# Radio-controlled solar car: product brief

**Who and why**
- A school's science group wants a radio-controlled car that runs on sunlight alone, for lessons and open days.
- Pupils must see the steering and drive at work.

**Volume and cost**
- One car, built by hand.
- €600 for materials, bought parts and outside work. No tooling.

**Already owned, to be built in**
- Flexible solar panel, 400 × 210 × 1 mm, 7.7 V and 6 W in full sun; five strips, each with its own two wires.
- Two-channel 27 MHz radio; receiver 47 × 33 × 16 mm, 5 V.

**Targets**
- Fits a shelf bay 520 × 260 × 320 mm high, ready to run.
- At most 1.2 kg.
- 3 m/s on a level floor; climbs a 1:12 ramp.
- Turns round in a corridor 2 m wide.
- Passes over cable covers 8 mm high.
- Keeps running through 5 s of shade. No batteries on board.
- Radio control at 30 m; stops if the signal is lost.

**Handling and safety**
- The panel comes off without tools.
- A hand leaning on the middle of the deck with 50 N bends nothing for good.
- No sharp edges or bare wire ends; a main switch within easy reach.

**Where it runs**
- Hall floors and dry, sunny yards with some grit.

**Our shop and suppliers**
- A small model-engineering firm with lathes, mills, saws, printers, a sheet brake and an electronics bench. Local suppliers do casting, moulding, laser cutting, gear cutting, wire forming, circuit boards and coating.

**Design reasoning**

**What 6 W of sun has to move**

The panel fixes a roof of 400 × 210 mm and leaves little power to waste. I carry a mass budget of 950 g, but a tally of the parts comes to about 1.1 kg, so I size the drive for that. The weight is 10.8 N. A 1:12 ramp takes 0.9 N and rolling, at an assumed 3%, 0.3 N: 1.2 N at the tyres. The other load case is the hand, 50 N on the deck between the axles.

**One perforated plate as chassis**

A moulded tub would need a mould that costs more than the whole €600. A tube frame needs a separate mount for each unit. A single aluminium plate takes every screw hole in one laser job, so I choose 5052-H32, 1.5 mm thick and 235 mm wide. It bends at a 1.5 mm inside radius. Nose and tail are turned up by 40°, which stiffens the two free ends and gives the aerial a place at the back.

Twenty-nine holes of 30 mm save about 82 g (29 × 707 mm² × 1.5 mm × 2.68 g/cm³). Under the hand, the row 115 mm behind the front axle carries 50 N × 115 × 155/270 = 3,300 N mm. Its holes leave 112 mm of width, or 42 mm³ of section modulus: 79 MPa on average and up to 1.8 times that, 142 MPa, at a hole's edge, against a yield of about 190 MPa. The plate's edges are broken by 0.3 mm on both faces. The mill does this.

**Wheels that stand in the plate**

With the deck's top at 22 mm and axles 10 mm above it, 64 mm foam tyres put the axles at 32 mm. The drive gear and its guard reach 22 mm below the rear axle, which leaves 10 mm over the floor. A 50 mm tyre would leave 3 mm and fail on the cable covers.

For the rear I compare a pair at the front track of 178 mm with a pair only 32 mm apart. On one solid axle, at a turning radius of 0.6 m, the wide pair must slip by 89/600 = 15% at each wheel, and the close pair by 3%. The wide pair would need a differential, which costs money and power. I take the close pair. The price is stability: level with the middle of the power board, a load more than about 41 mm off the centre line presses outside the wheels, and only the car's own weight keeps it from tipping. This stays open: the school must be asked, or the rear pair set wider.

**Steering**

A standard hobby servo lies between two aluminium blocks, with its output forward. Two M2 rods run from a 13 mm arm to the knuckles. The steering arms reach 20 mm back and aim at the middle of the rear axle. At ±40° of servo travel the inner wheel turns 27° or 30°, depending on the side, and the outer 23°. The front windows, 46.5 × 74 mm, give the tyres room for this. At 31° a lug on the inner knuckle meets a spacer.

A front wheel carries about 2.7 N and touches the floor 15.7 mm from its kingpin. With a friction of 1, two wheels need 0.085 N m at standstill, or 0.053 N m at the servo through arms of 13 and 20.7 mm. The servo gives 0.18 N m steadily. A servo saver yields at 0.45 N m, before the 0.54 N m stall, so a crash doesn't strip the nylon gears.

Each kingpin is a stainless sleeve, 5.95 mm across and 13 mm long, clamped between a 3 mm beam and a thin upper plate. Knuckle and shims add up to 12.8 mm, so the nut can't pinch them. The knuckles are milled 6061-T6 with bronze bushes. Each front wheel runs on two 684 ball bearings, and one fitted bolt holds it.

**Drive: motor, gear and skid**

Straight on the axle, a 10 mN m motor would give 0.31 N at the tyres, too little for the ramp. A brass pinion of 14 teeth on an acetal gear of 100 gives 7.14:1. At 90% efficiency that is 0.064 N m rated, or 2.0 N at the tyres against the 1.2 N needed. Speed is 7,100/7.14 × π × 0.064/60 = 3.3 m/s. One stage is enough, so there is no second shaft to pay for.

One milled bracket holds motor and right axle bearing at 22.8 mm centres, so nobody has to set the mesh. It runs on under the gear as a skid, 0.5 mm clear of the teeth and open behind so that grit falls out. The other bearing sits in a small block. Both hubs are fixed to a ground 4 mm stainless axle by grub screws on flats, so both tyres drive.

Left bare, gear and pinion would take a finger from the top, front and rear. A cover milled from 12 mm clear polycarbonate and polished closes them off above the deck and keeps them in sight. Its open side faces the right rear tyre, with at most 4 mm between them. Two M3 screws hold it from below, the front one through the root of the skid.

**Roof on posts**

Eleven turned posts carry three sawn aluminium angles. The 52 mm posts put the left angle's hanging leg at 66 mm, 2 mm over the front tyre. The panel is held by six hook-and-loop strips on the side rails. Screws would need tools and holes in the laminate. The centre rail only supports it, on thin foam tape.

**Shade, power and stop**

With batteries ruled out, the buffer is four 10 F capacitors in series, 2.5 F. Between 7.7 and 5.8 V they give ½ × 2.5 × (59.3 − 33.6) = 32 J, or about 6 W for 5 s. One board, 56 × 94 mm, carries blocking diodes, buffer, 5 V supply, controller and motor bridge. The main switch sits at the right edge of the deck and cuts every load. Motor and switch plugs have contacts at different spacings, so swapped leads close no circuit.

**Aerial under a shelf**

A quarter wave at 27 MHz is 2.8 m and the shelf allows 0.32 m. I use a sprung whip with a coil at its foot, on an acetal base, with a blunt brass tip. Its lead runs along the left rail, away from the motor on the right. The ten roof wires loop down ahead of the left tyre, are strapped to the front centre post and run back over the servo to the board. The strap is hook-and-loop tape, because a cable tie would have to be cut each time the panel is taken away.

**Bought parts**

Servo, saver, motor, switch, tyres, bearings, ball links, plugs and metric screws are stock items. Making any of them for one car would cost more.

**Assembly and service**

1. Beam, kingpins and knuckles go on the plate.
2. The servo comes next, complete with blocks and linkage, then upper plates and front wheels.
3. The rear axle drops into its window as one unit with bearings, gear and motor. The clear cover goes over gear and pinion.
4. Switch, board, receiver and aerial follow, then posts and rails. The panel is pressed on and its wires are strapped last.

A front wheel comes off with one bolt. The panel peels off and turns aside on its loop of wire. To take it right away, open the strap, pull the ten-way plug off the board and draw the wires out round the front post.

**Check against the brief**

- *Size:* met; 471 × 235 × 282 mm with the aerial.
- *Mass:* about 1.1 kg by tally, over my own 950 g budget and only 8% under 1.2 kg; not shown until the car is weighed.
- *Speed:* 3.3 m/s worked; to be tested.
- *Ramp:* met on rated torque, 2.0 N against 1.2 N.
- *Turning:* the outer deck corner sweeps a circle about 1.6 m across by geometry. Tyre slip will widen it; to be tested. Full lock is for low speed: 3.3 m/s on a 0.6 m radius asks for 18 m/s², more than the tyres hold.
- *Cable covers:* the skid clears them, with 10 mm over the floor. From rest at a square edge the front wheels need 5.4 N × 0.88 = 4.8 N of push and the drive peaks at 3.1 N, so it fails: the school must give the covers' slope, or the car needs a stronger motor, since a gear low enough would miss 3 m/s. A run-up is to be tested.
- *Shade:* to be tested.
- *Radio range and stop on lost signal:* to be tested. The whip is far short of a quarter wave, and the few small turns at its foot don't make up for that, so a loading coil must be added and tuned; the controller's firmware has yet to run on its chip.
- *Panel off without tools:* met; panel, strap and plug all come off by hand.
- *Hand on deck:* to be tested with a 50 N weight. The sums give up to 142 MPa in the plate, against about 190, and 95 MPa in the rear axle, against about 240, both below yield.
- *Edges and wire ends:* the plate's edges are broken and the aerial's end is capped; the sawn ends of the rails and the edges of beam, upper plates, switch bracket and clear cover are to be deburred and checked by hand. The motor capacitor's bare lead ends need sleeves, which aren't in the model yet. The cover encloses gear and pinion above the deck, and the car may not go to the pupils without it. Below the deck, the gap behind the skid stays open for grit, so fingers must stay out from under the car while it runs. That hazard is still open: a guard that passes grit must be drawn.
- *Switch:* met; its lever reaches 11 mm past the roof's edge.
- *In view:* met; the linkage is open under the roof, and the gear shows 12 mm above its bracket.
- *Cost:* not costed; to be totalled against the €600 before anything is ordered. Laser-cut sheet, the solid axle, the single gear stage and stock parts serve it.

Other weak spots: the strip between the nose's outer holes and its edge is only 2.8 mm wide, the skid is 1.2 mm thick at its lowest point, and nothing is sealed, so the car stays out of the wet. Nose and skid must be worked out for a knock, and the skid's 0.5 mm gap tried in grit.

design.py (build123d, millimetres) builds the pieces and their assembly, and ends with product, the parts list, where each made piece names the folder of its shop programs. Part 1 of 2:

FILE: design.py
"""Radio-controlled solar car: a perforated aluminium deck with turned-up ends, servo steering, a twin rear wheel and a solar roof.

The nose points to -y, so +x is the car's left. The origin lies on the floor under the front axle.
"""

from math import acos, atan2, cos, degrees, pi, radians, sin, sqrt, tan

from build123d import *


SIDES = (1, -1)  # left, right
PITCH = {2: 0.4, 3: 0.5}  # ISO metric coarse threads
CLEAR = {2: 2.2, 3: 3.2}  # ISO 273 close clearance holes
LEAD_IN = 0.3
EDGE_BREAK = 0.3  # on both faces of the base plate's outline, windows and large holes, cut by its mill programs

# Base plate
SHEET, BEND_R = 1.5, 1.5  # all bent pieces
BASE_Z = 20.5
DECK_Z = BASE_Z + SHEET
BASE_W, CORNER_Y, CORNER_R = 235, -48, 2
END_ANGLE = 40  # nose and tail are turned up alike
NOSE_Y, NOSE_L, NOSE_ROOT, NOSE_TIP = -56, 48, 206, 56
TAIL_Y, TAIL_L, TAIL_TIP = 328, 60, 68
HOLE_D, HOLE_PITCH, END_HOLE_AT = 30, 41, 18.5
THREE_ACROSS = (-HOLE_PITCH, 0, HOLE_PITCH)
FRONT_ROW_Y = -26
ROW_PITCH = 42
ROWS = [73 + k * ROW_PITCH for k in range(6)]
OUTER_COLUMN, INNER_COLUMN = 66, 22
FRONT_WINDOW_X, FRONT_WINDOW_L, FRONT_WINDOW_R = (62.5, 109), 74, (8, 26, 16)  # corners: inner, outer front, outer rear
REAR_WINDOW_W, REAR_WINDOW_L, REAR_WINDOW_R = 52, 68, 5
GEAR_BAY = (-44, 23)  # the window's bay for gear and skid: its side, and its end behind the axle

# Posts, rails and roof
POST_D, POST_L, POST_THREAD = 6, 52, 8
POST_X = 95
SIDE_POST_Y = (-49, 49, 164, 279)
CENTRE_POST_Y = (SIDE_POST_Y[0], ROWS[1], 316)
RAIL_LONG, RAIL_SHORT, RAIL_T = 15, 10, 2
RAIL_REAR, RAIL_L = 342, 395
RAIL_Z = DECK_Z + POST_L + RAIL_T
LEFT_GAUGE, CENTRE_GAUGE, RIGHT_GAUGE = 5.2, 7.5, 7  # from each angle's heel to its line of holes
SINK_D = 6.8  # takes an ISO 10642 M3 head
ROOF_W, ROOF_L, ROOF_T, ROOF_SAG = 210, 400, 0.8, 2.5
ROOF_Y = RAIL_REAR - RAIL_L + ROOF_L / 2
ROOF_R = (ROOF_W / 2) ** 2 / (2 * ROOF_SAG)
STRIPS, STRIP_PITCH, STRIP_W, STRIP_L, STRIP_T = 5, 76, 192, 71, 0.2
STRIP_CELLS, SCRIBE_W, SCRIBE_T = 16, 1.6, 0.15  # cells in series in each strip
TAPE_W, TAPE_L, THIN_TAPE = 8, 70, 0.8
FASTENER_L, FASTENER_T = 40, 3  # hook-and-loop strips, mated
ROOF_Z = RAIL_Z + THIN_TAPE
RECEIVER_TAPE = (14, 28, 1)

# Wheels
TYRE_D, TYRE_W, TRACK = 64, 14, 178
AXLE_Z = TYRE_D / 2
RIM_D, RIM_BORE, RIM_Z, LIP_D, LIP_W = 42, 39, (-7, 6), 43, 1
WEB_Z, WEB_HOLES, WEB_HOLE_D, WEB_HOLE_R = (-4, -2), 6, 8, 14
AXLE_D, BEARING_D, BEARING_W, INNER_RING_D = 4, 9, 4, 5.6  # ball bearing 684
ABUTMENT_D, SHOULDER_D = 5.5, 7.6  # each touches one ring only
SEAT_D = BEARING_D - 0.01  # a light press fit
JOURNAL_D = AXLE_D - 0.01  # g6: inner rings and hubs slide on by hand
BOSS_D, BEARING_GAP = 13, 3
SPACER_D, SPACER_BORE, SPACER_NOSE = SHOULDER_D - 0.4, 4.1, 0.5  # the hub's bore keeps the spacer on the axis
SEAT_FLOAT = 0.1  # the outer seat is deeper than its bearing, so the nut can't load the balls
BOSS_TOP = WEB_Z[0] + 2 * BEARING_W + BEARING_GAP

# Front axle
KINGPIN_X, TRAIL = 75, 7
KINGPIN_D, KINGPIN_L = 5.95, 13
BEAM_T, BEAM_W, PILLAR_D = 3, 8, 6
BEAM_Z = DECK_Z + BEAM_T
PLATE_Z = BEAM_Z + KINGPIN_L
PILLARS = ((-17, 0), (-17, 29))  # from the kingpin: outward, rearward
PLATE_OUTLINE = ((6, -4), (6, 4), (-14.5, 33), (-21, 33), (-21, -4))
PLATE_R = 3
SHIM_D, SHIM_T = 12, 0.5  # DIN 988
STOP_LOCK, STOP_REACH = 31, 15.5  # at this angle the inner wheel's stop lug meets the front pillar
STOP_Y = PILLAR_D / 2 - PILLARS[0][0] * sin(radians(STOP_LOCK))
KNUCKLE_X, KNUCKLE_Y, KNUCKLE_H, KNUCKLE_R = (-6, 9), (-6, STOP_Y), 11.8, 4
FACET_L, FACET_DEPTH = 4, 0.3  # the flat at the inner end of the knuckle's round front
MILL_R = 3.5  # inside corners of milled outlines
KNUCKLE_Z = BEAM_Z + SHIM_T
BUSH_SEAT, BUSH_D, BUSH_BORE = 8, 8.03, 6
WHEELBASE = 270
ARM_L, ARM_T, ARM_R = 20, 3.5, 3
ARM_IN = round(KINGPIN_X * ARM_L / (WHEELBASE + TRAIL), 1)  # the arms aim at the middle of the rear axle
WHEEL_GAP = TRACK / 2 + WEB_Z[0] - KINGPIN_X - KNUCKLE_X[1]
STUB_L, STUB_END, STUB_HEAD = 25.5, 6, (5.5, 3)  # head: across flats, high
RELIEF_D, RELIEF_W = 2.3, 1.1  # thread relief for M3

# Servo and linkage
SERVO_L, SERVO_W, SERVO_UP, SERVO_DOWN, SERVO_AXIS = 40.4, 20, 10, 26.7, 10.1  # standard servo
SERVO_EARS, EAR_T, EAR_HOLES, EAR_HOLE_D = 54.5, 2.5, (48, 10), 4
SERVO_COLLAR_D, SERVO_COLLAR_H = 13, 1.6
SERVO_RINGS = ((11.5, 1.2), (7, SERVO_COLLAR_H))  # stepped boss over the first gear: across, high
CASE_SCREWS, CASE_SCREW_D, CASE_SCREW_HEAD = (SERVO_L - 5, SERVO_W - 5), 1.6, (3, 1.2)
SPLINE_D, SPLINE_TEETH, SPLINE_TOP = 5.9, 25, 15.4
SERVO_Y, SERVO_Z = 32.5, 48
SERVO_MID = SERVO_AXIS - SERVO_L / 2
SERVO_BLOCK, SERVO_BLOCK_X, SERVO_BLOCK_FEET = (15, 10, 38), 28, 8
BLOCK_THREAD = 8
SAVER_D, SAVER_HUB_D, SAVER_Z, SAVER_ARM, SAVER_ARM_T = 20, 13, (12.1, 21), 13, 3
SERVO_TRAVEL, OUTER_LOCK = 40, 26
BALL_D, BALL_SEAT, BALL_TOP, BALL_COLLAR = 4.8, 3, 2, 5  # model ball link, M2
LINK_EYE, LINK_W, LINK_L, LINK_SHANK, LINK_THREAD = 7.6, 3, 13, 4, 7
TRACK_ROD_L = 55
BALL_WASHER, LINK_SCREW_L = 1, 18  # the washer keeps the left link off the back of the saver's disc at full lock

# Rear axle and drive
TWIN_X = 16
MODULE, PINION_TEETH, GEAR_TEETH, SHIFT, BACKLASH = 0.4, 14, 100, 0.3, 0.04
CENTRES = MODULE * (PINION_TEETH + GEAR_TEETH) / 2
GEAR_W, GEAR_BORE, GEAR_SEAT, GEAR_SCREWS, GEAR_SCREW_R = 4, 8, 12.5, 3, 6.25
GEAR_HOLE_D, GEAR_HOLE_R, SPIGOT_D = 6, 13.5, 7.98
DRIVEN_BOSS_D, DRIVEN_NOSE, GEAR_THREAD = 17, 21, 7
TWIN_BOSS_TOP, TWIN_NOSE = 13, 14
HUB_GRUB, HUB_GRUB_L = 9.7, 5
PINION_L, PINION_GRUB, PINION_GRUB_L, PINION_X = 8.5, 2.1, 2, -36.5
BEARING_BLOCK, BEARING_BLOCK_R, BEARING_BLOCK_FEET = (24, 17, 8), 5, 17
BEARING_X = (TWIN_X + TWIN_NOSE, -TWIN_X - DRIVEN_NOSE)  # inner faces of bearing block and motor bracket
REAR_AXLE_X = (BEARING_X[1] - 5, BEARING_X[0] + 5)
FLAT_L, FLAT_R, FLAT_X = 4, 1.6, [side * (TWIN_X + HUB_GRUB) for side in SIDES]
MOTOR_D, MOTOR_L, MOTOR_PILOT, MOTOR_PILOT_H, MOTOR_HOLES = 22, 32, 7, 1.5, 12
MOTOR_SHAFT_D, MOTOR_SHAFT_L, MOTOR_FLAT_R, MOTOR_FLAT_L = 2, 12, 0.8, 8
MOTOR_TAGS, MOTOR_TAG = 10, (0.5, 2, 3)
SUPPRESSOR, SUPPRESSOR_LEAD = (2.5, 4), 0.5  # the capacitor across the tags

# Motor bracket, about the axle: x to the rear, y up
DECK_LEVEL, MOTOR_UP = DECK_Z - AXLE_Z, 4
MOTOR_CENTRE = (-sqrt(CENTRES**2 - MOTOR_UP**2), MOTOR_UP)
MOTOR_BRACKET_T, MOTOR_WEB, MOTOR_SLOT = 6, 3, MOTOR_D + 1
MOTOR_BRACKET_X, MOTOR_BRACKET_FEET = (-44, 32), (-39, 28)
MOTOR_BRACKET_BACK = ((MOTOR_BRACKET_X[1], 2), (4, 7.5), (-17, 13), (-29, 13), (MOTOR_BRACKET_X[0], 0))
SKID_R, SKID_BORE_R, SKID_W = 22, 20.8, 9  # 10 above the floor, 0.5 clear of the teeth
SKID_RAMP, SKID_END, SKID_TOP = -30, 6, -6

# Clear cover over gear and pinion, in the same frame
COVER_BAY = ((22.5, 21.7), (-18, 21.7), (-27.5, 11.5))  # its inside, 1.4 clear of the teeth
COVER_ROOF = ((24.5, 23.7), (-18.9, 23.7), (-29.5, 12.3))  # its outside, 2 further out
COVER_FOOT_X, COVER_FOOT_TOP = (-43, 33), 5.5
COVER_REACH, COVER_WALL = (0.3, 12.3), 1.5  # from the bracket's face; it ends 1.7 short of the tyre
COVER_SCREW, COVER_THREAD_TOP = 5, 2
MOTOR_X, MOTOR_Y, MOTOR_Z = BEARING_X[1] - MOTOR_WEB, WHEELBASE + MOTOR_CENTRE[0], AXLE_Z + MOTOR_UP

# Electrics
SWITCH_AT = (-97, 148, 32)
SWITCH_CASE, SWITCH_BUSH_D, SWITCH_BUSH_L, SWITCH_PIVOT, SWITCH_TILT = (13.2, 7.9, 9.7), 6, 9, 6.9, 12.5
SWITCH_TAGS, SWITCH_TAG_L = (-4.7, 0), 4.2
SWITCH_BRACKET_X, SWITCH_BRACKET_FEET, FOOT_W, FOOT_HOLE_Y = (-11, 11), (-7, 7), 12, -6.5
RECEIVER, RECEIVER_Y, CHANNELS = (47, 33, 16), 84, ((17, -6), (17, 2))
SERVO_PLUG, SERVO_PLUG_IN, SERVO_PINS = (7.8, 2.6, 14), 6, 2.54
BOARD, BOARD_Y, BOARD_LIFT = (56, 94, 1.6), ROWS[2] + ROW_PITCH / 2, 4
BOARD_HOLES = [(side * INNER_COLUMN, end * ROW_PITCH) for end in SIDES for side in SIDES]
BOARD_TOP = DECK_Z + BOARD_LIFT + BOARD[2]
XH_PITCH, XH_W, XH_H, XH_MATED = 2.5, 5.75, 7, 9.8  # JST XH plugs
VH_PITCH, VH_END, VH_Y, VH_BASE, VH_POST, VH_MATED = 3.96, 1.95, (-4.8, 2), 3.2, (1.14, 10.9), 16.5  # JST VH plugs
VH_CATCH, VH_HOLE = (0.75, 1.7, 9.4), 1.7  # the catch: past each post, thick, high
PLUG_GRIP = 0.03
SOCKETS = {"solar": (0, -40, 2 * STRIPS), "switch": (-21, -31, 2), "motor": (-21, -8, 2), "throttle": (20.5, -30, 3)}  # x, y, contacts
# The switch has a three-way housing with its middle post left out, so a swapped lead meets one post at most and closes no circuit.
POWER_SOCKETS = {"switch": 2 * VH_PITCH, "motor": VH_PITCH}  # these are VH: from post to post
SLACK_WIRE = (77, 36, 65)  # the outermost roof wire hangs down here
WIRE_D, TIE_Z, TIE_GRIP = 1.2, 52, ((0, 0), (-1, -5.7), (4, -5.7))
STRAP_W, STRAP_T = 5, 1.5
PADS = [(62 + 1.4 * n, (n // 2 - 2) * STRIP_PITCH + 10 + 14 * (n % 2)) for n in range(2 * STRIPS)]  # plus and minus of each strip

CLIP_W, CLIP_L, CLIP_T, CLIP_GAP = (18, 8), 8, 1, 2.4
CLIP_MID = CLIP_T + CLIP_GAP / 2
ROOF_CLIPS = [((PADS[0][0] + PADS[-1][0]) / 2, (k - 2) * STRIP_PITCH) for k in range(STRIPS)]
RAIL_CLIPS = [(POST_X - LEFT_GAUGE, y, RAIL_Z - RAIL_SHORT / 2) for y in (135, 235, 330)]
MOTOR_WIRE_D, MOTOR_TIE = 1.5, 23  # behind the motor's face

# Aerial
AERIAL_AT, AERIAL_SCREW_AT = 42, 45  # up the tail from its bend
AERIAL_BASE_D, AERIAL_BASE_H, AERIAL_THREAD = 12, 20, 7.5
AERIAL_FOOT_D, AERIAL_FOOT_H, AERIAL_STUD, AERIAL_SOCKET = 6, 5, 7, 4
TAG_T, TAG_EYE = 0.3, 10.5
WHIP_D, WHIP_HOLE, WHIP_LEG, WHIP_ROD = 1.2, 1.25, 5, 154.5
COIL_R, COIL_PITCH, COIL_ANGLE = 2.5, 3.2, 13 * 360 + 105
COIL_RISE = degrees(atan2(COIL_PITCH, 2 * pi * COIL_R))
TIP_D, TIP_H, TIP_RIM = (3.5, 8), 8, 0.5

ON_FLOOR = (Align.CENTER, Align.CENTER, Align.MIN)
HANGING = (Align.CENTER, Align.CENTER, Align.MAX)


# Features that several pieces share


def at(origin, z=(0, 0, 1), x=None):
    """A place whose z axis points along z."""
    return Plane(origin, x_dir=x, z_dir=z).location


def sink(d, depth):
    """A flat-bottomed hole down from each current location."""
    Cylinder(d / 2, depth, align=HANGING, mode=Mode.SUBTRACT)


def tap(d, depth):
    """A blind tapped hole down from each current location, drilled three pitches deeper."""
    sink(d, depth)
    sink(d - PITCH[d], depth + 3 * PITCH[d])


def section(points):
    """A half section through the z axis, from (radius, z) points."""
    with BuildSketch(Plane.XZ) as half:
        Polygon(*points, align=None)
    return half.sketch


def sleeve(outside, bore, length, lead_in=0):
    with BuildPart() as piece:
        Cylinder(outside / 2, length, align=ON_FLOOR)
        if lead_in:
            chamfer(piece.edges().filter_by(GeomType.CIRCLE), lead_in)
        Hole(bore / 2)
    return piece.part


def tangent(corner, centre, r, way):
    """Where a line from corner touches a circle; way is the side that it passes on."""
    reach = Vector(corner) - Vector(centre)
    return Vector(centre) + reach.normalized().rotate(Axis.Z, way * degrees(acos(r / reach.length))) * r


def flange_plane(y, angle, way=1):
    """The underside of a flange whose bend starts at y and runs toward way; the plane's y points up the flange."""
    a, outer = radians(angle), BEND_R + SHEET
    return Plane((0, y + way * outer * sin(a), outer * (1 - cos(a))), (way, 0, 0), (0, -way * sin(a), cos(a)))


def bend_zone(y, x0, x1, way=1):
    """The sheet's section where a bend starts, and the axis that it is bent about."""
    with BuildSketch(Plane.XZ.offset(-y)) as edge:
        with Locations(((x0 + x1) / 2, SHEET / 2)):
            Rectangle(x1 - x0, SHEET)
    return edge.sketch, Axis((0, y, BEND_R + SHEET), (way, 0, 0))


def gear_outline(teeth, shift):
    """Involute teeth of 20 degrees, the first on +x."""
    pitch_r, pressure = MODULE * teeth / 2, radians(20)
    base_r, tip_r, root_r = pitch_r * cos(pressure), pitch_r + MODULE * (1 + shift), pitch_r - MODULE * (1.25 - shift)
    involute = lambda angle: tan(angle) - angle
    half = (MODULE * (pi / 2 + 2 * shift * tan(pressure)) - BACKLASH) / (2 * pitch_r) + involute(pressure)
    low_r = max(base_r, root_r)

    def flank(tooth, side, r):
        angle = 2 * pi * tooth / teeth + side * (half - involute(acos(min(base_r / r, 1))))
        return r * cos(angle), r * sin(angle)

    with BuildSketch() as outline:
        edges = []
        for k in range(teeth):
            for side in SIDES:
                edges.append(Edge.make_three_point_arc(*[flank(k, side, r) for r in (low_r, (low_r + tip_r) / 2, tip_r)]))
                if low_r > root_r:
                    edges.append(Edge.make_line(flank(k, side, root_r), flank(k, side, low_r)))
            edges.append(Edge.make_line(flank(k, -1, tip_r), flank(k, 1, tip_r)))
            edges.append(Edge.make_line(flank(k, 1, root_r), flank(k + 1, -1, root_r)))
        make_face(edges)
    return outline.sketch


# Where things are screwed to the deck

SIDE_POSTS = [(side * POST_X, y) for side in SIDES for y in SIDE_POST_Y]
CENTRE_POSTS = [(0, y) for y in CENTRE_POST_Y]
KINGPINS = [(side * KINGPIN_X, -TRAIL) for side in SIDES]
PILLAR_FEET = [(side * (KINGPIN_X + x), y - TRAIL) for side in SIDES for x, y in PILLARS]
SERVO_BLOCKS = [(SERVO_MID + side * SERVO_BLOCK_X, SERVO_Y + SERVO_BLOCK[1] / 2) for side in SIDES]
SERVO_FEET = [(x + side * SERVO_BLOCK_FEET / 2, y) for x, y in SERVO_BLOCKS for side in SIDES]
BEARING_FEET = [(BEARING_X[0] + BEARING_BLOCK[2] / 2, WHEELBASE + end * BEARING_BLOCK_FEET / 2) for end in SIDES]
BEARING_FEET += [(BEARING_X[1] - MOTOR_BRACKET_T / 2, WHEELBASE + y) for y in MOTOR_BRACKET_FEET]
COVER_FEET = [(BEARING_X[1] + COVER_SCREW, WHEELBASE + y) for y in MOTOR_BRACKET_FEET]
BOARD_FEET = [(x, BOARD_Y + y) for x, y in BOARD_HOLES]
SWITCH_BRACKET_AT = Location((SWITCH_AT[0] - BEND_R - SHEET, SWITCH_AT[1], DECK_Z), (0, 0, -90))
BRACKET_FEET = [tuple((SWITCH_BRACKET_AT * Pos(x, FOOT_HOLE_Y)).position)[:2] for x in SWITCH_BRACKET_FEET]


# Frame


def front_window():
    """The room that the left tyre sweeps as it steers."""
    (inner, outer), (inner_r, front_r, rear_r) = FRONT_WINDOW_X, FRONT_WINDOW_R
    with BuildSketch() as window:
        with Locations(((inner + outer) / 2, 0)):
            Rectangle(outer - inner, FRONT_WINDOW_L)
        fillet(window.vertices().group_by(Axis.X)[0], inner_r)
        fillet(window.vertices().group_by(Axis.X)[-1].sort_by(Axis.Y)[0], front_r)
        fillet(window.vertices().group_by(Axis.X)[-1].sort_by(Axis.Y)[-1], rear_r)
    return window.sketch


def rear_window():
    (side, end), x, y = GEAR_BAY, REAR_WINDOW_W / 2, REAR_WINDOW_L / 2
    with BuildSketch() as window:
        Polygon((side, -y), (x, -y), (x, y), (-x, y), (-x, end), (side, end), align=None)
        fillet(window.vertices().filter_by_position(Axis.X, -x, x), REAR_WINDOW_R)
        fillet(window.vertices().group_by(Axis.X)[0], CORNER_R)
    return window.sketch


def deck_outline():
    window, rear = front_window(), rear_window()
    with BuildSketch() as deck:
        half = [(NOSE_ROOT / 2, NOSE_Y), (BASE_W / 2, CORNER_Y), (BASE_W / 2, TAIL_Y)]
        Polygon(*half, *[(-x, y) for x, y in reversed(half)], align=None)
        fillet(deck.vertices().group_by(Axis.Y)[1], CORNER_R)
        add(window, mode=Mode.SUBTRACT)
        mirror(window, Plane.YZ, mode=Mode.SUBTRACT)
        with Locations((0, WHEELBASE)):
            add(rear, mode=Mode.SUBTRACT)
        with Locations(
            *[(x, FRONT_ROW_Y) for x in THREE_ACROSS],
            *[(side * OUTER_COLUMN, y) for side in SIDES for y in ROWS],
            *[(side * INNER_COLUMN, y) for side in SIDES for y in ROWS[:4]],
        ):
            Circle(HOLE_D / 2, mode=Mode.SUBTRACT)
        with Locations(*SIDE_POSTS, *CENTRE_POSTS, *PILLAR_FEET, *SERVO_FEET, *BEARING_FEET, *COVER_FEET, *BOARD_FEET, *BRACKET_FEET):
            Circle(CLEAR[3] / 2, mode=Mode.SUBTRACT)
    return deck.sketch


def end_outline(root, tip, length, screws=()):
    """Nose or tail, from its bend outward."""
    with BuildSketch() as end:
        Polygon((-root / 2, 0), (root / 2, 0), (tip / 2, length), (-tip / 2, length), align=None)
        fillet(end.vertices().group_by(Axis.Y)[-1], CORNER_R)
        with Locations(*[(x, END_HOLE_AT) for x in THREE_ACROSS]):
            Circle(HOLE_D / 2, mode=Mode.SUBTRACT)
        for y in screws:
            with Locations((0, y)):
                Circle(CLEAR[3] / 2, mode=Mode.SUBTRACT)
    return end.sketch


def base_ends():
    """Where each bend starts, which way it runs, its width and its flange."""
    return [
        (NOSE_Y, -1, NOSE_ROOT, end_outline(NOSE_ROOT, NOSE_TIP, NOSE_L)),
        (TAIL_Y, 1, BASE_W, end_outline(BASE_W, TAIL_TIP, TAIL_L, [AERIAL_SCREW_AT])),
    ]


def make_base_plate():
    deck, ends = deck_outline(), base_ends()
    with BuildPart() as plate:
        extrude(deck, SHEET)
        for y, way, width, flange in ends:
            revolve(*bend_zone(y, -width / 2, width / 2, way), END_ANGLE)
            extrude(flange_plane(y, END_ANGLE, way) * flange, SHEET)
    return plate.part


def make_roof_post():
    with BuildPart() as post:
        Cylinder(POST_D / 2, POST_L, align=ON_FLOOR)
        chamfer(post.edges().filter_by(GeomType.CIRCLE), LEAD_IN)
        with Locations(at((0, 0, POST_L)), at((0, 0, 0), (0, 0, -1))):
            tap(3, POST_THREAD)
    return post.part


RAILS = {  # flange, hanging leg, line of holes, posts, countersunk
    "left": (RAIL_LONG, RAIL_SHORT, LEFT_GAUGE, SIDE_POST_Y, False),
    "centre": (RAIL_LONG, RAIL_SHORT, CENTRE_GAUGE, CENTRE_POST_Y, True),
    "right": (RAIL_SHORT, RAIL_LONG, RIGHT_GAUGE, SIDE_POST_Y, False),
}


def rail(flange, leg, gauge, posts, countersunk):
    """An angle lying on its flange, with its heel on the y axis and its rear end at y = 0."""
    with BuildPart() as angle:
        with BuildSketch(Plane.XZ):
            Rectangle(flange, RAIL_T, align=Align.MIN)
            Rectangle(RAIL_T, leg, align=Align.MIN)
        extrude(amount=-RAIL_L)
        with Locations(*[at((gauge, RAIL_REAR - y, 0), (0, 0, -1)) for y in posts]):
            if countersunk:
                CounterSinkHole(CLEAR[3] / 2, SINK_D / 2, RAIL_T, 90)
            else:
                sink(CLEAR[3], RAIL_T)
    return angle.part


def make_left_rail():
    return rail(*RAILS["left"])


def make_centre_rail():
    return rail(*RAILS["centre"])


def make_right_rail():
    return rail(*RAILS["right"])


def switch_foot():
    rear, front = SWITCH_BRACKET_X
    with BuildSketch() as foot:
        with Locations((rear, -FOOT_W)):
            Rectangle(front - rear, FOOT_W, align=Align.MIN)
        fillet(foot.vertices().group_by(Axis.Y)[0], CORNER_R)
        with Locations(*[(x, FOOT_HOLE_Y) for x in SWITCH_BRACKET_FEET]):
            Circle(CLEAR[3] / 2, mode=Mode.SUBTRACT)
    return foot.sketch


def switch_upright():
    axis, (rear, front) = SWITCH_AT[2] - DECK_Z - BEND_R - SHEET, SWITCH_BRACKET_X
    with BuildSketch() as upright:
        Rectangle(front - rear, axis + SWITCH_BUSH_D, align=(Align.CENTER, Align.MIN))
        fillet(upright.vertices().group_by(Axis.Y)[-1], 2 * CORNER_R)
        with Locations((0, axis)):
            Circle(SWITCH_BUSH_D / 2 + 0.1, mode=Mode.SUBTRACT)
    return upright.sketch


def make_switch_bracket():
    foot, upright = switch_foot(), switch_upright()
    with BuildPart() as angle:
        extrude(foot, SHEET)
        revolve(*bend_zone(0, *SWITCH_BRACKET_X), 90)
        extrude(flange_plane(0, 90) * upright, SHEET)
    return angle.part


# Front axle


def make_axle_beam():
    end = [(KINGPIN_X + x, y) for x, y in PLATE_OUTLINE[:-1]]
    half = [*end, (end[-1][0], BEAM_W / 2)]
    with BuildPart() as beam:
        with BuildSketch() as outline:
            Polygon(*half, *[(-x, y) for x, y in reversed(half)], align=None)
            fillet(outline.vertices(), PLATE_R)
            with Locations(*[(x, y + TRAIL) for x, y in KINGPINS + PILLAR_FEET]):
                Circle(CLEAR[3] / 2, mode=Mode.SUBTRACT)
        extrude(amount=BEAM_T)
    return beam.part


def make_kingpin_plate():
    with BuildPart() as plate:
        with BuildSketch() as outline:
            Polygon(*PLATE_OUTLINE, align=None)
            fillet(outline.vertices(), PLATE_R)
            with Locations((0, 0), *PILLARS):
                Circle(CLEAR[3] / 2, mode=Mode.SUBTRACT)
        extrude(amount=SHEET)
    return plate.part


def make_plate_spacer():
    return sleeve(PILLAR_D, CLEAR[3], KINGPIN_L, LEAD_IN)


def threaded_end(shoulder, length, way):
    """An M3 end with its relief, as (radius, z) points from the shoulder to the axis."""
    points = [(RELIEF_D / 2, 0), (RELIEF_D / 2, RELIEF_W), (1.5, RELIEF_W), (1.5, length - LEAD_IN), (1.5 - LEAD_IN, length), (0, length)]
    return [(r, shoulder + way * z) for r, z in points]


def make_kingpin():
    """A steel sleeve that a through screw clamps between beam and plate at 1 N m; it is 0.2 longer than knuckle and shims."""
    return sleeve(KINGPIN_D, CLEAR[3], KINGPIN_L, LEAD_IN)


def make_kingpin_bush():
    return sleeve(BUSH_D, BUSH_BORE, KNUCKLE_H, LEAD_IN)


def knuckle_outline():
    """Body, steering arm and stop lug of the left knuckle, seen from above about the kingpin, reaching out to the wheel's bearing."""
    (inner, face), (front, rear) = KNUCKLE_X, KNUCKLE_Y
    outer, eye, lug = face + WHEEL_GAP, Vector(-ARM_IN, ARM_L), Vector(-STOP_REACH, rear + ARM_R)
    flank, back = tangent((outer, rear), eye, ARM_R, 1), (lug - eye).normalized().rotate(Axis.Z, -90) * ARM_R
    with BuildSketch() as outline:
        with BuildLine():
            Polyline(lug - (0, ARM_R), (inner, rear), (inner, front), (outer, front), (outer, rear), flank)
            ThreePointArc(flank, eye + (0, ARM_R), eye + back)
            Line(eye + back, lug + back)
            ThreePointArc(lug + back, lug - (ARM_R, 0), lug - (0, ARM_R))
        make_face()
        fillet(outline.vertices().sort_by_distance((inner, rear))[0], MILL_R)
    return outline.sketch


def make_left_knuckle():
    (inner, face), (front, rear) = KNUCKLE_X, KNUCKLE_Y
    outline, stub = knuckle_outline(), Plane((face, TRAIL, AXLE_Z - KNUCKLE_Z), (0, 1, 0), (1, 0, 0))
    with BuildPart() as knuckle:
        extrude(outline, ARM_T, (0, 0, 1))
        with Locations((inner, front)):
            Box(face + WHEEL_GAP - inner, rear - front, KNUCKLE_H, align=Align.MIN)
        fillet(knuckle.edges().filter_by(Axis.X).group_by(Axis.Y)[0], KNUCKLE_R)
        with BuildSketch(), Locations((inner, front + FACET_DEPTH - MILL_R)):
            SlotCenterToCenter(2 * FACET_L, 2 * MILL_R)
        extrude(amount=KNUCKLE_H, mode=Mode.SUBTRACT)
        with BuildSketch(stub):
            Circle(ARM_L)
            Circle(ABUTMENT_D / 2, mode=Mode.SUBTRACT)
        extrude(amount=WHEEL_GAP, mode=Mode.SUBTRACT)  # leaves the boss that the wheel's inner ring bears on
        Hole(BUSH_SEAT / 2)
        with Locations(stub):
            Hole(AXLE_D / 2)
        with Locations((-ARM_IN, ARM_L)):
            Hole(1)  # M2, for the ball
    return knuckle.part


def make_right_knuckle():
    left = make_left_knuckle()
    with BuildPart() as knuckle:
        add(left)
        mirror(about=Plane.YZ, mode=Mode.REPLACE)
    return knuckle.part


def make_stub_axle():
    """A fitted bolt through two bearings 684, their spacer and the knuckle; its head stands on z = 0 and touches only the inner ring."""
    (across, height), taper = STUB_HEAD, (JOURNAL_D - 3) / 2
    shank = [(1.5, -STUB_L), (JOURNAL_D / 2, taper - STUB_L), (JOURNAL_D / 2, 0), (0, 0)]
    head, blank = hexagon(across), section([(0, 0), (across / 2 + height, 0), (across / 2, height), (0, height)])
    with BuildPart() as stub:
        extrude(head, height)
        revolve(blank, Axis.Z, mode=Mode.INTERSECT)
        revolve(section([*reversed(threaded_end(-STUB_L, STUB_END, -1)), *shank]), Axis.Z)
    return stub.part


def make_servo_block():
    width, depth, height = SERVO_BLOCK
    with BuildPart() as block:
        Box(width, depth, height, align=ON_FLOOR)
        with Locations(*[at((EAR_HOLES[0] / 2 - SERVO_BLOCK_X, -depth / 2, SERVO_Z - DECK_Z + side * EAR_HOLES[1] / 2), (0, -1, 0)) for side in SIDES]):
            sink(3, depth)  # M3, on a standard servo's 48 x 10 pattern
        with Locations(*[at((side * SERVO_BLOCK_FEET / 2, 0, 0), (0, 0, -1)) for side in SIDES]):
            tap(3, BLOCK_THREAD)
    return block.part


# Wheels and drive


def hub(boss):
    """Rim and web round a boss, which is given as (radius, z) points from the web's outer face to the axis."""
    (low, high), (web_low, web_high) = RIM_Z, WEB_Z
    rim = [(RIM_BORE / 2, web_low), (RIM_BORE / 2, low), (LIP_D / 2, low), (LIP_D / 2, low + LIP_W), (RIM_D / 2, low + LIP_W)]
    rim += [(RIM_D / 2, high - LEAD_IN), (RIM_D / 2 - LEAD_IN, high), (RIM_BORE / 2, high), (RIM_BORE / 2, web_high)]
    with BuildPart() as wheel:
        revolve(section([(0, web_low), *rim, *boss]), Axis.Z)
        with PolarLocations(WEB_HOLE_R, WEB_HOLES):
            Hole(WEB_HOLE_D / 2)
    return wheel.part


def make_free_hub():
    blank = hub([(BOSS_D / 2, WEB_Z[1]), (BOSS_D / 2, BOSS_TOP), (0, BOSS_TOP)])
    with BuildPart() as wheel:
        add(blank)
        Hole(SHOULDER_D / 2)
        for mouth, depth in ((at((0, 0, BOSS_TOP)), BEARING_W + SEAT_FLOAT), (at((0, 0, WEB_Z[0]), (0, 0, -1)), BEARING_W)):
            with Locations(mouth):
                CounterSinkHole(SEAT_D / 2, SEAT_D / 2 + LEAD_IN, depth, 90)  # seat for a bearing 684
    return wheel.part


def make_driven_hub():
    spigot, spigot_top = SPIGOT_D / 2, GEAR_SEAT + GEAR_W
    boss = [(DRIVEN_BOSS_D / 2, WEB_Z[1]), (DRIVEN_BOSS_D / 2, GEAR_SEAT), (spigot, GEAR_SEAT), (spigot, spigot_top - LEAD_IN), (spigot - LEAD_IN, spigot_top)]
    blank = hub([*boss, (ABUTMENT_D / 2, spigot_top), (ABUTMENT_D / 2, DRIVEN_NOSE), (0, DRIVEN_NOSE)])
    with BuildPart() as wheel:
        add(blank)
        Hole(AXLE_D / 2)
        with Locations((0, 0, GEAR_SEAT)), PolarLocations(GEAR_SCREW_R, GEAR_SCREWS, 180):
            tap(2, GEAR_THREAD)
        with Locations(at((DRIVEN_BOSS_D / 2, 0, HUB_GRUB), (1, 0, 0))):
            sink(3, DRIVEN_BOSS_D / 2)  # M3 grub screw
    return wheel.part


def make_twin_hub():
    """Fast on the axle like the driven hub, so that both rear tyres drive and brake."""
    blank = hub([(BOSS_D / 2, WEB_Z[1]), (BOSS_D / 2, TWIN_BOSS_TOP), (ABUTMENT_D / 2, TWIN_BOSS_TOP), (ABUTMENT_D / 2, TWIN_NOSE), (0, TWIN_NOSE)])
    with BuildPart() as wheel:
        add(blank)
        Hole(AXLE_D / 2)
        with Locations(at((BOSS_D / 2, 0, HUB_GRUB), (1, 0, 0))):
            sink(3, BOSS_D / 2)  # M3 grub screw
    return wheel.part


def make_bearing_spacer():
    with BuildPart() as spacer:
        Cylinder(ABUTMENT_D / 2, BEARING_GAP, align=ON_FLOOR)
        with Locations((0, 0, BEARING_GAP / 2)):
            Cylinder(SPACER_D / 2, BEARING_GAP - 2 * SPACER_NOSE)
        Hole(SPACER_BORE / 2)
    return spacer.part


def make_rear_axle():
    with BuildPart() as axle:
        with Locations((0, 0, REAR_AXLE_X[0])):
            Cylinder(JOURNAL_D / 2, REAR_AXLE_X[1] - REAR_AXLE_X[0], align=ON_FLOOR)
        chamfer(axle.edges().filter_by(GeomType.CIRCLE), LEAD_IN)
        with Locations(*[(FLAT_R + AXLE_D / 2, 0, z) for z in FLAT_X]):
            Box(AXLE_D, AXLE_D, FLAT_L, mode=Mode.SUBTRACT)  # flats for the grub screws
    return axle.part


def bearing_block_outline():
    width, height, _ = BEARING_BLOCK
    with BuildSketch() as outline:
        with Locations((0, DECK_LEVEL)):
            Rectangle(width, height, align=(Align.CENTER, Align.MIN))
        fillet(outline.vertices().group_by(Axis.Y)[-1], BEARING_BLOCK_R)
    return outline.sketch


def make_bearing_block():
    """The axle is the z axis, and the seat opens at z = 0."""
    outline, thickness = bearing_block_outline(), BEARING_BLOCK[2]
    with BuildPart() as block:
        extrude(outline, -thickness)
        Hole(SHOULDER_D / 2)
        CounterSinkHole(SEAT_D / 2, SEAT_D / 2 + LEAD_IN, BEARING_W, 90)  # seat for a bearing 684
        with Locations(*[at((side * BEARING_BLOCK_FEET / 2, DECK_LEVEL, -thickness / 2), (0, -1, 0)) for side in SIDES]):
            tap(3, BLOCK_THREAD)
    return block.part


def motor_bracket_outline():
    """It stands on the deck, and its belly hangs through the window behind a ramp."""
    (front, rear), ramp = MOTOR_BRACKET_X, (SKID_RAMP, DECK_LEVEL)
    belly = tangent(ramp, (0, 0), SKID_R, 1), (0, -SKID_R), (sqrt(SKID_R**2 - DECK_LEVEL**2), DECK_LEVEL)
    with BuildSketch() as outline:
        with BuildLine():
            Polyline(belly[2], (rear, DECK_LEVEL), *MOTOR_BRACKET_BACK, (front, DECK_LEVEL), ramp, belly[0])
            ThreePointArc(*belly)
        make_face()
        fillet([outline.vertices().sort_by_distance(corner)[0] for corner in (ramp, belly[2], *MOTOR_BRACKET_BACK)], MILL_R)
    return outline.sketch


def make_motor_bracket():
    """Bearing seat and motor pilot are bored together, which fixes the mesh. A skid runs under the gear, open behind so that grit falls out."""
    outline, height = motor_bracket_outline(), 2 * SKID_R
    with BuildPart() as bracket:
        extrude(outline, MOTOR_BRACKET_T, (0, 0, -1))
        with BuildSketch():
            add(outline)
            with Locations((SKID_END, SKID_TOP)):
                Rectangle(2 * height, height, align=Align.MAX, mode=Mode.INTERSECT)
            Circle(SKID_BORE_R, mode=Mode.SUBTRACT)
        extrude(amount=SKID_W, dir=(0, 0, 1))
        Hole(SHOULDER_D / 2)
        CounterSinkHole(SEAT_D / 2, SEAT_D / 2 + LEAD_IN, BEARING_W, 90)  # seat for a bearing 684
        with Locations(MOTOR_CENTRE):
            with Locations((0, 0, -MOTOR_WEB)):
                Box(MOTOR_SLOT, 2 * height, MOTOR_BRACKET_T, align=HANGING, mode=Mode.SUBTRACT)
            Hole(MOTOR_PILOT / 2)
            with GridLocations(0, MOTOR_HOLES, 1, 2):
                Hole(CLEAR[2] / 2)
        with Locations(*[at((x, DECK_LEVEL, -MOTOR_BRACKET_T / 2), (0, -1, 0)) for x in MOTOR_BRACKET_FEET]):
            tap(3, BLOCK_THREAD)
        with Locations(at((MOTOR_BRACKET_FEET[0], DECK_LEVEL, COVER_SCREW), (0, -1, 0))):
            sink(CLEAR[3], BLOCK_THREAD)  # lets the cover's front screw through the skid's root
    return bracket.part


def make_gear_cover():
    """Milled from clear sheet, in the motor bracket's frame. It closes gear and pinion above the deck; the tyre stands before its open side."""
    (near, far), (front, rear), back, nose = COVER_REACH, COVER_FOOT_X, COVER_ROOF[0][0], COVER_ROOF[-1][0]
    with BuildSketch() as outline:
        feet = (front, SKID_TOP), (0, SKID_TOP), (0, DECK_LEVEL), (rear, DECK_LEVEL), (rear, COVER_FOOT_TOP), (back, COVER_FOOT_TOP)
        Polygon(*feet, *COVER_ROOF, (nose, COVER_FOOT_TOP), (front, COVER_FOOT_TOP), align=None)
        fillet(outline.vertices().filter_by_position(Axis.Y, 0, 2 * SKID_R), MILL_R)
    with BuildSketch() as bay:
        Polygon((COVER_BAY[-1][0], -SKID_R), (COVER_BAY[0][0], -SKID_R), *COVER_BAY, align=None)
        fillet(bay.vertices().filter_by_position(Axis.Y, 0, SKID_R), MILL_R)
    with BuildSketch() as beside:
        add(bay.sketch)
        Polygon(*MOTOR_BRACKET_BACK, (MOTOR_BRACKET_X[0], -2 * SKID_R), (MOTOR_BRACKET_X[1], -2 * SKID_R), align=None, mode=Mode.INTERSECT)
    with BuildPart() as cover:
        extrude(Plane.XY.offset(near) * outline.sketch, far - near, (0, 0, 1))
        extrude(Plane.XY.offset(near + COVER_WALL) * bay.sketch, far, (0, 0, 1), mode=Mode.SUBTRACT)
        extrude(beside.sketch, far, (0, 0, 1), mode=Mode.SUBTRACT)  # the bracket itself closes this part
        for x, seat in zip(MOTOR_BRACKET_FEET, (SKID_TOP, DECK_LEVEL)):
            with Locations(at((x, seat, COVER_SCREW), (0, -1, 0))):
                tap(3, COVER_THREAD_TOP - seat)
    return cover.part


def make_spur_gear():
    teeth = gear_outline(GEAR_TEETH, -SHIFT)
    with BuildPart() as gear:
        extrude(teeth, GEAR_W, (0, 0, 1))
        Hole(GEAR_BORE / 2)
        with PolarLocations(GEAR_SCREW_R, GEAR_SCREWS, 180):
            Hole(CLEAR[2] / 2)
        with PolarLocations(GEAR_HOLE_R, WEB_HOLES):
            Hole(GEAR_HOLE_D / 2)
    return gear.part


def make_pinion():
    teeth = gear_outline(PINION_TEETH, SHIFT)
    with BuildPart() as pinion:
        extrude(teeth, PINION_L, (0, 0, 1))
        Hole(MOTOR_SHAFT_D / 2)
        with Locations(at((PINION_L, 0, PINION_GRUB), (1, 0, 0))):
            sink(2, PINION_L)  # M2 grub screw
    return pinion.part


# Aerial and board


def make_aerial_base():
    """Insulates the whip; its foot is cut to the slope of the tail."""
    slope = Plane.XY.rotated((END_ANGLE, 0, 0))
    with BuildPart() as base:
        with Locations((0, 0, AERIAL_BASE_H)):
            Cylinder(AERIAL_BASE_D / 2, AERIAL_BASE_H + AERIAL_BASE_D, align=HANGING)
            tap(3, AERIAL_THREAD)
        split(bisect_by=slope)
        with Locations(slope.location * at((0, AERIAL_SCREW_AT - AERIAL_AT, 0), (0, 0, -1))):
            tap(3, AERIAL_THREAD)
    return base.part


def make_aerial_foot():
    body = [(AERIAL_FOOT_D / 2, 0), (AERIAL_FOOT_D / 2, AERIAL_FOOT_H - LEAD_IN), (AERIAL_FOOT_D / 2 - LEAD_IN, AERIAL_FOOT_H), (0, AERIAL_FOOT_H)]
    with BuildPart() as foot:
        revolve(section([*reversed(threaded_end(0, AERIAL_STUD, -1)), *body]), Axis.Z)
        with Locations((0, 0, AERIAL_FOOT_H)):
            sink(WHIP_HOLE, AERIAL_SOCKET)
    return foot.part


def whip_path():
    """One wire: a short leg, a quarter bend into the coil, another out of it, and the rod."""
    up, wound = Vector(0, 0, 1), radians(COIL_ANGLE)
    rise = COIL_R / tan(radians(90 - COIL_RISE) / 2)
    leg = Line((0, 0, 0), up * (WHIP_LEG + COIL_R - rise))
    into = TangentArc(leg @ 1, (COIL_R, 0, WHIP_LEG + COIL_R), tangent=up)
    coil = Pos(COIL_R, COIL_R, WHIP_LEG + COIL_R) * Rot(0, 0, -90) * Helix(COIL_PITCH, COIL_PITCH * COIL_ANGLE / 360, COIL_R)
    out = TangentArc(coil @ 1, coil @ 1 + Vector(cos(wound), sin(wound)) * COIL_R + up * rise, tangent=coil % 1)
    return [leg, into, coil, out, Line(out @ 1, out @ 1 + up * (WHIP_ROD + COIL_R - rise))]


def make_aerial_whip():
    path = [curve.edge() for curve in whip_path()]
    with BuildPart() as whip:
        with BuildSketch():
            Circle(WHIP_D / 2)
        sweep(path=Wire(path))
    return whip.part


def make_aerial_tip():
    with BuildPart() as tip:
        Cone(TIP_D[0] / 2, TIP_D[1] / 2, TIP_H - TIP_RIM, align=ON_FLOOR)
        extrude(tip.faces().sort_by(Axis.Z)[-1], TIP_RIM)
        with Locations(at((0, 0, 0), (0, 0, -1))):
            sink(WHIP_HOLE, AERIAL_SOCKET)
    return tip.part


def make_power_board():
    with BuildPart() as board:
        with BuildSketch():
            RectangleRounded(BOARD[0], BOARD[1], CORNER_R)
            with Locations(*BOARD_HOLES):
                Circle(CLEAR[3] / 2, mode=Mode.SUBTRACT)
            for name, pitch in POWER_SOCKETS.items():
                with Locations(SOCKETS[name][:2]), GridLocations(pitch, 0, 2, 1):
                    Circle(VH_HOLE / 2, mode=Mode.SUBTRACT)
        extrude(amount=BOARD[2])
    return board.part


# Bought units


def roof_rise(x):
    return ROOF_R - sqrt(ROOF_R**2 - x**2)


def roof_layer(width, low, high):
    """A layer of the laminate across the car, between two heights over its underside."""
    with BuildSketch(Plane.XZ) as layer:
        with Locations((0, ROOF_R)):
            Circle(ROOF_R - low)
            Circle(ROOF_R - high, mode=Mode.SUBTRACT)
        Rectangle(width, 4 * ROOF_SAG, mode=Mode.INTERSECT)
    return layer.sketch


def make_solar_laminate():
    with BuildPart() as laminate:
        extrude(roof_layer(ROOF_W, 0, ROOF_T), ROOF_L / 2, both=True)
    return laminate.part


def make_solar_cells():
    layer, cell = roof_layer(STRIP_W, ROOF_T, ROOF_T + STRIP_T), STRIP_W / STRIP_CELLS
    scribes = [(x, roof_rise(x) + ROOF_T + STRIP_T - SCRIBE_T) for x in (k * cell - STRIP_W / 2 for k in range(1, STRIP_CELLS))]
    with BuildPart() as cells:
        extrude(layer, ((STRIPS - 1) * STRIP_PITCH + STRIP_L) / 2, both=True)
        with BuildSketch(Plane.XZ), Locations(*scribes):
            Polygon((0, 0), (SCRIBE_W, 2 * SCRIBE_T), (-SCRIBE_W, 2 * SCRIBE_T), align=None)
        extrude(amount=ROOF_L / 2, both=True, mode=Mode.SUBTRACT)  # scribe lines between the cells
        with GridLocations(0, STRIP_PITCH, 1, STRIPS - 1):
            Box(ROOF_W, STRIP_PITCH - STRIP_L, 4 * ROOF_SAG, mode=Mode.SUBTRACT)
    return cells.part


def make_solar_pads():
    with BuildPart() as pads:
        with Locations(*[Location((x, y, roof_rise(x)), (0, -degrees(x / ROOF_R), 0)) for x, y in PADS]):
            Box(4, 6, 0.3, align=HANGING)
    return pads.part


def make_tape(width, length, thickness):
    with BuildPart() as tape:
        Box(width, length, thickness, align=ON_FLOOR)
    return tape.part


def make_tyre():
    with BuildPart() as tyre:
        Torus((TYRE_D - TYRE_W) / 2, TYRE_W / 2)
        Hole(RIM_D / 2 + 0.02)
    return tyre.part


def make_servo_case():
    """The ears' underside is z = 0, and the output is the z axis."""
    with BuildPart() as case:
        with BuildSketch(Plane.XY.offset(-SERVO_DOWN)), Locations((SERVO_MID, 0)):
            RectangleRounded(SERVO_L, SERVO_W, 1)
        extrude(amount=SERVO_DOWN + SERVO_UP)
        fillet(case.edges().group_by(Axis.Z)[-1], 0.6)
        with BuildSketch(Plane.XY.offset(-3), Plane.XY.offset(4 - SERVO_DOWN)), Locations((SERVO_MID, 0)):
            Rectangle(SERVO_L + 1, SERVO_W + 1)
            RectangleRounded(SERVO_L - 0.5, SERVO_W - 0.5, 0.8, mode=Mode.SUBTRACT)
        extrude(amount=0.25, mode=Mode.SUBTRACT)  # seams between lid, middle and floor
        with BuildSketch(), Locations((SERVO_MID, 0)):
            RectangleRounded(SERVO_EARS, SERVO_W - 1, 1)
            with GridLocations(*EAR_HOLES, 2, 2):
                Circle(EAR_HOLE_D / 2, mode=Mode.SUBTRACT)
            with GridLocations(SERVO_EARS, EAR_HOLES[1], 2, 2):
                Rectangle(SERVO_EARS - EAR_HOLES[0], 2.6, mode=Mode.SUBTRACT)
        extrude(amount=EAR_T)
        with Locations((SERVO_MID, 0, EAR_T)):
            Box(SERVO_EARS - 2, 1.2, 1.5, align=ON_FLOOR)  # rib on the ears
        with BuildSketch(Plane.XY.offset(SERVO_UP)):
            Circle(SERVO_COLLAR_D / 2)
            with Locations((SERVO_MID, 0)):
                SlotCenterToCenter(SERVO_AXIS * 2, 15)
        extrude(amount=SERVO_COLLAR_H / 2)  # cover over the gears
        with Locations((0, 0, SERVO_UP)):
            Cylinder(SERVO_COLLAR_D / 2, SERVO_COLLAR_H, align=ON_FLOOR)
        with Locations((2 * SERVO_MID, 0, SERVO_UP)):
            for across, high in SERVO_RINGS:
                Cylinder(across / 2, high, align=ON_FLOOR)
        with Locations(at((SERVO_MID, 0, -SERVO_DOWN), (0, 0, -1), (1, 0, 0))), GridLocations(*CASE_SCREWS, 2, 2):
            CounterBoreHole(CASE_SCREW_D / 2, CASE_SCREW_HEAD[0] / 2 + 0.1, CASE_SCREW_HEAD[1])
        with Locations((0, 0, SERVO_UP + SERVO_COLLAR_H)):
            sink(SPLINE_D + 0.1, 4)
        with Locations((SERVO_AXIS, 0, 2 - SERVO_DOWN)):
            Box(3, 6, 3)  # grommet of the lead
    return case.part


def make_servo_case_screws():
    """Four long screws close the case from its floor; their bright ends show in the lid."""
    head, height = CASE_SCREW_HEAD
    with BuildPart() as screws:
        with Locations((SERVO_MID, 0, -SERVO_DOWN)), GridLocations(*CASE_SCREWS, 2, 2):
            Cylinder(head / 2, height, align=ON_FLOOR)
            Cylinder(CASE_SCREW_D / 2, SERVO_DOWN + SERVO_UP, align=ON_FLOOR)
        chamfer(screws.edges().group_by(Axis.Z)[-1], LEAD_IN)
    return screws.part


def spline_outline():
    with BuildSketch() as spline:
        Polygon(*[Vector(SPLINE_D / 2 - 0.25 * (k % 2), 0).rotate(Axis.Z, 180 * k / SPLINE_TEETH) for k in range(2 * SPLINE_TEETH)], align=None)
    return spline.sketch


def make_servo_output():
    spline = spline_outline()
    with BuildPart() as output:
        with Locations((0, 0, SAVER_Z[0])):
            Cylinder(SPLINE_D / 2, SAVER_Z[0] - SERVO_UP - SERVO_COLLAR_H + 3.95, align=HANGING)
        extrude(Plane.XY.offset(SAVER_Z[0]) * spline, SPLINE_TOP - SAVER_Z[0])
        with Locations((0, 0, SPLINE_TOP)):
            sink(3, 6)  # M3
    return output.part


def make_servo_saver():
    (low, high), spline = SAVER_Z, spline_outline()
    with BuildPart() as saver:
        with Locations((0, 0, low)):
            Cylinder(SAVER_HUB_D / 2, high - low, align=ON_FLOOR)
        with BuildSketch(Plane.XY.offset(high)):
            Circle(SAVER_D / 2)
            SlotCenterPoint((0, -SAVER_ARM / 2), (0, -SAVER_ARM), 7)
        extrude(amount=-SAVER_ARM_T)
        with BuildSketch(Plane.XY.offset(high)):
            Circle(SAVER_D / 2 - 2)
            Circle(SAVER_D / 2 - 2.6, mode=Mode.SUBTRACT)
        extrude(amount=-0.6, mode=Mode.SUBTRACT)  # seam round the sprung hub
        extrude(Plane.XY.offset(low) * spline, SPLINE_TOP - low, mode=Mode.SUBTRACT)
        Hole(CLEAR[3] / 2)
        with Locations((0, -SAVER_ARM)):
            Hole(CLEAR[2] / 2)
    return saver.part


def make_link_ball():
    with BuildPart() as ball:
        Sphere(BALL_D / 2)
        split(bisect_by=Plane.XY.offset(BALL_TOP), keep=Keep.BOTTOM)
        Cylinder(1.5, BALL_SEAT, align=HANGING)
        with Locations((0, 0, -BALL_SEAT)):
            Cylinder(BALL_COLLAR / 2, 0.8, align=ON_FLOOR)
        Hole(1.02)
    return ball.part


def make_link_socket():
    """The eye lies about z, and the shank points along +x."""
    with BuildPart() as link:
        Cylinder(LINK_EYE / 2, LINK_W)
        Box(LINK_L / 2, LINK_W, LINK_W - 0.4, align=(Align.MIN, Align.CENTER, Align.CENTER))
        with Locations(at((LINK_L, 0, 0), (1, 0, 0))):
            Cylinder(LINK_SHANK / 2, LINK_THREAD + 1, align=HANGING)
            sink(2, LINK_THREAD)
        Sphere(BALL_D / 2 + 0.03, mode=Mode.SUBTRACT)
    return link.part

def make_motor():
    with BuildPart() as motor:
        Cylinder(MOTOR_D / 2, MOTOR_L, align=HANGING)
        chamfer(motor.edges().filter_by(GeomType.CIRCLE), 0.5)
        Cylinder(MOTOR_PILOT / 2 - 0.005, MOTOR_PILOT_H, align=ON_FLOOR)
        with GridLocations(0, MOTOR_HOLES, 1, 2):
            sink(2, 3.7)
        with Locations((0, 0, MOTOR_PILOT_H)):
            sink(MOTOR_SHAFT_D + 0.05, MOTOR_PILOT_H + 8)
        with Locations((0, 0, -MOTOR_L)), GridLocations(MOTOR_TAGS, 0, 2, 1):
            Box(*MOTOR_TAG, align=HANGING)
    return motor.part


def make_motor_shaft():
    with BuildPart() as shaft:
        with Locations((0, 0, MOTOR_SHAFT_L)):
            Cylinder(MOTOR_SHAFT_D / 2 - 0.005, MOTOR_SHAFT_L + 7.95, align=HANGING)
            with Locations((MOTOR_FLAT_R + 1, 0)):
                Box(2, 2, MOTOR_FLAT_L, align=HANGING, mode=Mode.SUBTRACT)
    return shaft.part


def make_motor_capacitor():
    """Soldered across the motor's tags, against brush noise in the radio."""
    across, length = SUPPRESSOR
    with BuildPart() as capacitor:
        Cylinder(across / 2, length)
        fillet(capacitor.edges().filter_by(GeomType.CIRCLE), across / 4)
        Cylinder(SUPPRESSOR_LEAD / 2, MOTOR_TAGS + 2)
    return capacitor.part


def make_switch_body():
    """Bush M6 x 0.75 up from z = 0; its nut is a separate piece."""
    with BuildPart() as body:
        Box(*SWITCH_CASE, align=HANGING)
        chamfer(body.edges().group_by(Axis.Z)[0], 0.5)
        Cylinder(SWITCH_BUSH_D / 2, SWITCH_BUSH_L, align=ON_FLOOR)
        with Locations((0, 0, SWITCH_BUSH_L)):
            sink(4.4, 4.4)
        with Locations(*[(x, 0, -SWITCH_CASE[2]) for x in SWITCH_TAGS]):
            Box(0.8, 2, SWITCH_TAG_L, align=HANGING)
    return body.part


def make_switch_lever():
    with BuildPart() as lever:
        with Locations(Location((0, 0, SWITCH_PIVOT), (0, -SWITCH_TILT, 0))):
            Sphere(2.16)
            Cone(1, 1.45, 11, align=ON_FLOOR)
            with Locations((0, 0, 11)):
                Sphere(1.5)
    return lever.part


def make_receiver():
    length, width, height = RECEIVER
    with BuildPart() as case:
        Box(length, width, height, align=ON_FLOOR)
        fillet(case.edges().filter_by(Axis.Z), 2)
        fillet(case.edges().group_by(Axis.Z)[-1], 1)
        with Locations(*[(x, y, height) for x, y in CHANNELS]):
            Box(SERVO_PLUG[0], SERVO_PLUG[1] - PLUG_GRIP, SERVO_PLUG_IN, align=HANGING, mode=Mode.SUBTRACT)
        with BuildSketch(Plane.XY.offset(height)), Locations((-length / 4, -width / 4)):
            SlotOverall(11, 4.5)
        extrude(amount=3)  # plug-in crystal
    return case.part


def make_servo_plug():
    with BuildPart() as plug:
        Box(*SERVO_PLUG, align=ON_FLOOR)
        chamfer(plug.edges().filter_by(Axis.Z).group_by(Axis.Y)[0], 0.5)  # keyed by two bevels
    return plug.part


def make_xh_socket(ways):
    length = (ways + 1) * XH_PITCH
    with BuildPart() as socket:
        Box(length, XH_W, XH_H, align=ON_FLOOR)
        with Locations((0, 0, XH_H)):
            Box(length - 1.6, XH_W - 1.6 - PLUG_GRIP, XH_H - 2, align=HANGING, mode=Mode.SUBTRACT)
            with Locations((0, XH_W / 2)), GridLocations(length - 4, 0, 2, 1):
                Box(1, 2, XH_H - 2, align=HANGING, mode=Mode.SUBTRACT)  # keyways
    return socket.part


def make_xh_plug(ways):
    length = (ways + 1) * XH_PITCH
    with BuildPart() as plug:
        with Locations((0, 0, XH_MATED)):
            Box(length - 1.6, XH_W - 1.6, XH_MATED - 2, align=HANGING)
            Box(length, XH_W - 1.6, 0.8, align=HANGING)
            with Locations((0, XH_W / 2 - 0.8)), GridLocations(length - 4, 0, 2, 1):
                Box(0.9, 1.4, XH_MATED - 2, align=HANGING)  # keys
    return plug.part


def make_vh_socket(pitch):
    (front, rear), (post, height), (past, thick, high) = VH_Y, VH_POST, VH_CATCH
    with BuildPart() as socket:
        with Locations((0, (front + rear) / 2)):
            Box(pitch + 2 * VH_END, rear - front, VH_BASE, align=ON_FLOOR)
        with Locations((0, rear + thick / 2)):
            Box(pitch + 2 * past, thick, high, align=ON_FLOOR)  # keys the plug and takes its latch
        with GridLocations(pitch, 0, 2, 1):
            Box(post, post, height, align=ON_FLOOR)
    return socket.part


def make_vh_plug(pitch):
    (front, rear), (post, height), (past, thick, high) = VH_Y, VH_POST, VH_CATCH
    width = VH_PITCH + 2 * past
    with BuildPart() as plug:
        with Locations((0, (front + rear) / 2, VH_BASE)):
            Box(pitch + 2 * VH_END, rear - front, VH_MATED - VH_BASE, align=ON_FLOOR)
        with Locations((0, rear + thick / 2, high + 1)):
            Box(width, thick, 1.5, align=ON_FLOOR)
        with Locations((0, rear + thick + 0.5, high - 2)):
            Box(width, 1, VH_MATED - high, align=ON_FLOOR)
        with GridLocations(VH_PITCH, 0, round(pitch / VH_PITCH) + 1, 1):
            Box(post - PLUG_GRIP, post - PLUG_GRIP, height + 0.5, align=ON_FLOOR, mode=Mode.SUBTRACT)
    return plug.part


def make_wire_strap():
    """Drawn round the front centre post and the bundle of roof wires; its ends lap at the front and part by hand."""
    with BuildPart() as strap:
        with BuildSketch():
            grip = Polygon(*TIE_GRIP, align=None, mode=Mode.PRIVATE)
            offset(grip, POST_D / 2 + 2 * STRAP_T, mode=Mode.ADD)
            with Locations((0, TIE_GRIP[1][1])):
                Rectangle(8 * POST_D, 4 * POST_D, align=(Align.CENTER, Align.MIN), mode=Mode.SUBTRACT)
            offset(grip, POST_D / 2 + STRAP_T, mode=Mode.ADD)
            offset(grip, POST_D / 2, mode=Mode.SUBTRACT)
        extrude(amount=STRAP_W / 2, both=True)
    return strap.part


def make_motor_tie():
    """Drawn round the motor and its two wires, which lie on -x."""
    with BuildPart() as tie:
        with BuildSketch():
            for grow, mode in ((1, Mode.ADD), (0, Mode.SUBTRACT)):
                with BuildSketch(mode=mode):
                    Circle(MOTOR_D / 2 + grow)
                    with Locations((1.5 - MOTOR_D / 2 - MOTOR_WIRE_D / 2, 0)):
                        Circle(2 * MOTOR_WIRE_D + grow)
        extrude(amount=1.25, both=True)
        with Locations((MOTOR_D / 2 + 0.1, 0)):
            Box(3.6, 5, 4.7, align=(Align.MIN, Align.CENTER, Align.CENTER))
    return tie.part


def make_cable_clip(width):
    """Stuck on by z = 0; the wires run along y and slip in under the lip."""
    with BuildPart() as clip:
        Box(width, CLIP_L, 2 * CLIP_T + CLIP_GAP, align=ON_FLOOR)
        with Locations((0, 0, CLIP_T)):
            Box(width - 2 * CLIP_T, CLIP_L, CLIP_GAP, align=ON_FLOOR, mode=Mode.SUBTRACT)
        with Locations((width / 2, 0, CLIP_T)):
            Box(2 * CLIP_T, CLIP_L, 0.7, align=ON_FLOOR, mode=Mode.SUBTRACT)
    return clip.part


def make_solder_tag():
    with BuildPart() as tag:
        with BuildSketch():
            Circle(2.75)
            SlotCenterPoint((TAG_EYE / 2, 0), (TAG_EYE, 0), 3)
            Circle(CLEAR[3] / 2, mode=Mode.SUBTRACT)
            with Locations((TAG_EYE, 0)):
                Circle(0.7, mode=Mode.SUBTRACT)
        extrude(amount=TAG_T)
    return tag.part


# Standard parts


def make_inner_ring():
    with BuildPart() as ring:
        Cylinder(INNER_RING_D / 2, BEARING_W, align=ON_FLOOR)
        Hole(AXLE_D / 2)
        chamfer(ring.edges().filter_by(GeomType.CIRCLE).group_by(SortBy.RADIUS)[0], 0.15)
    return ring.part
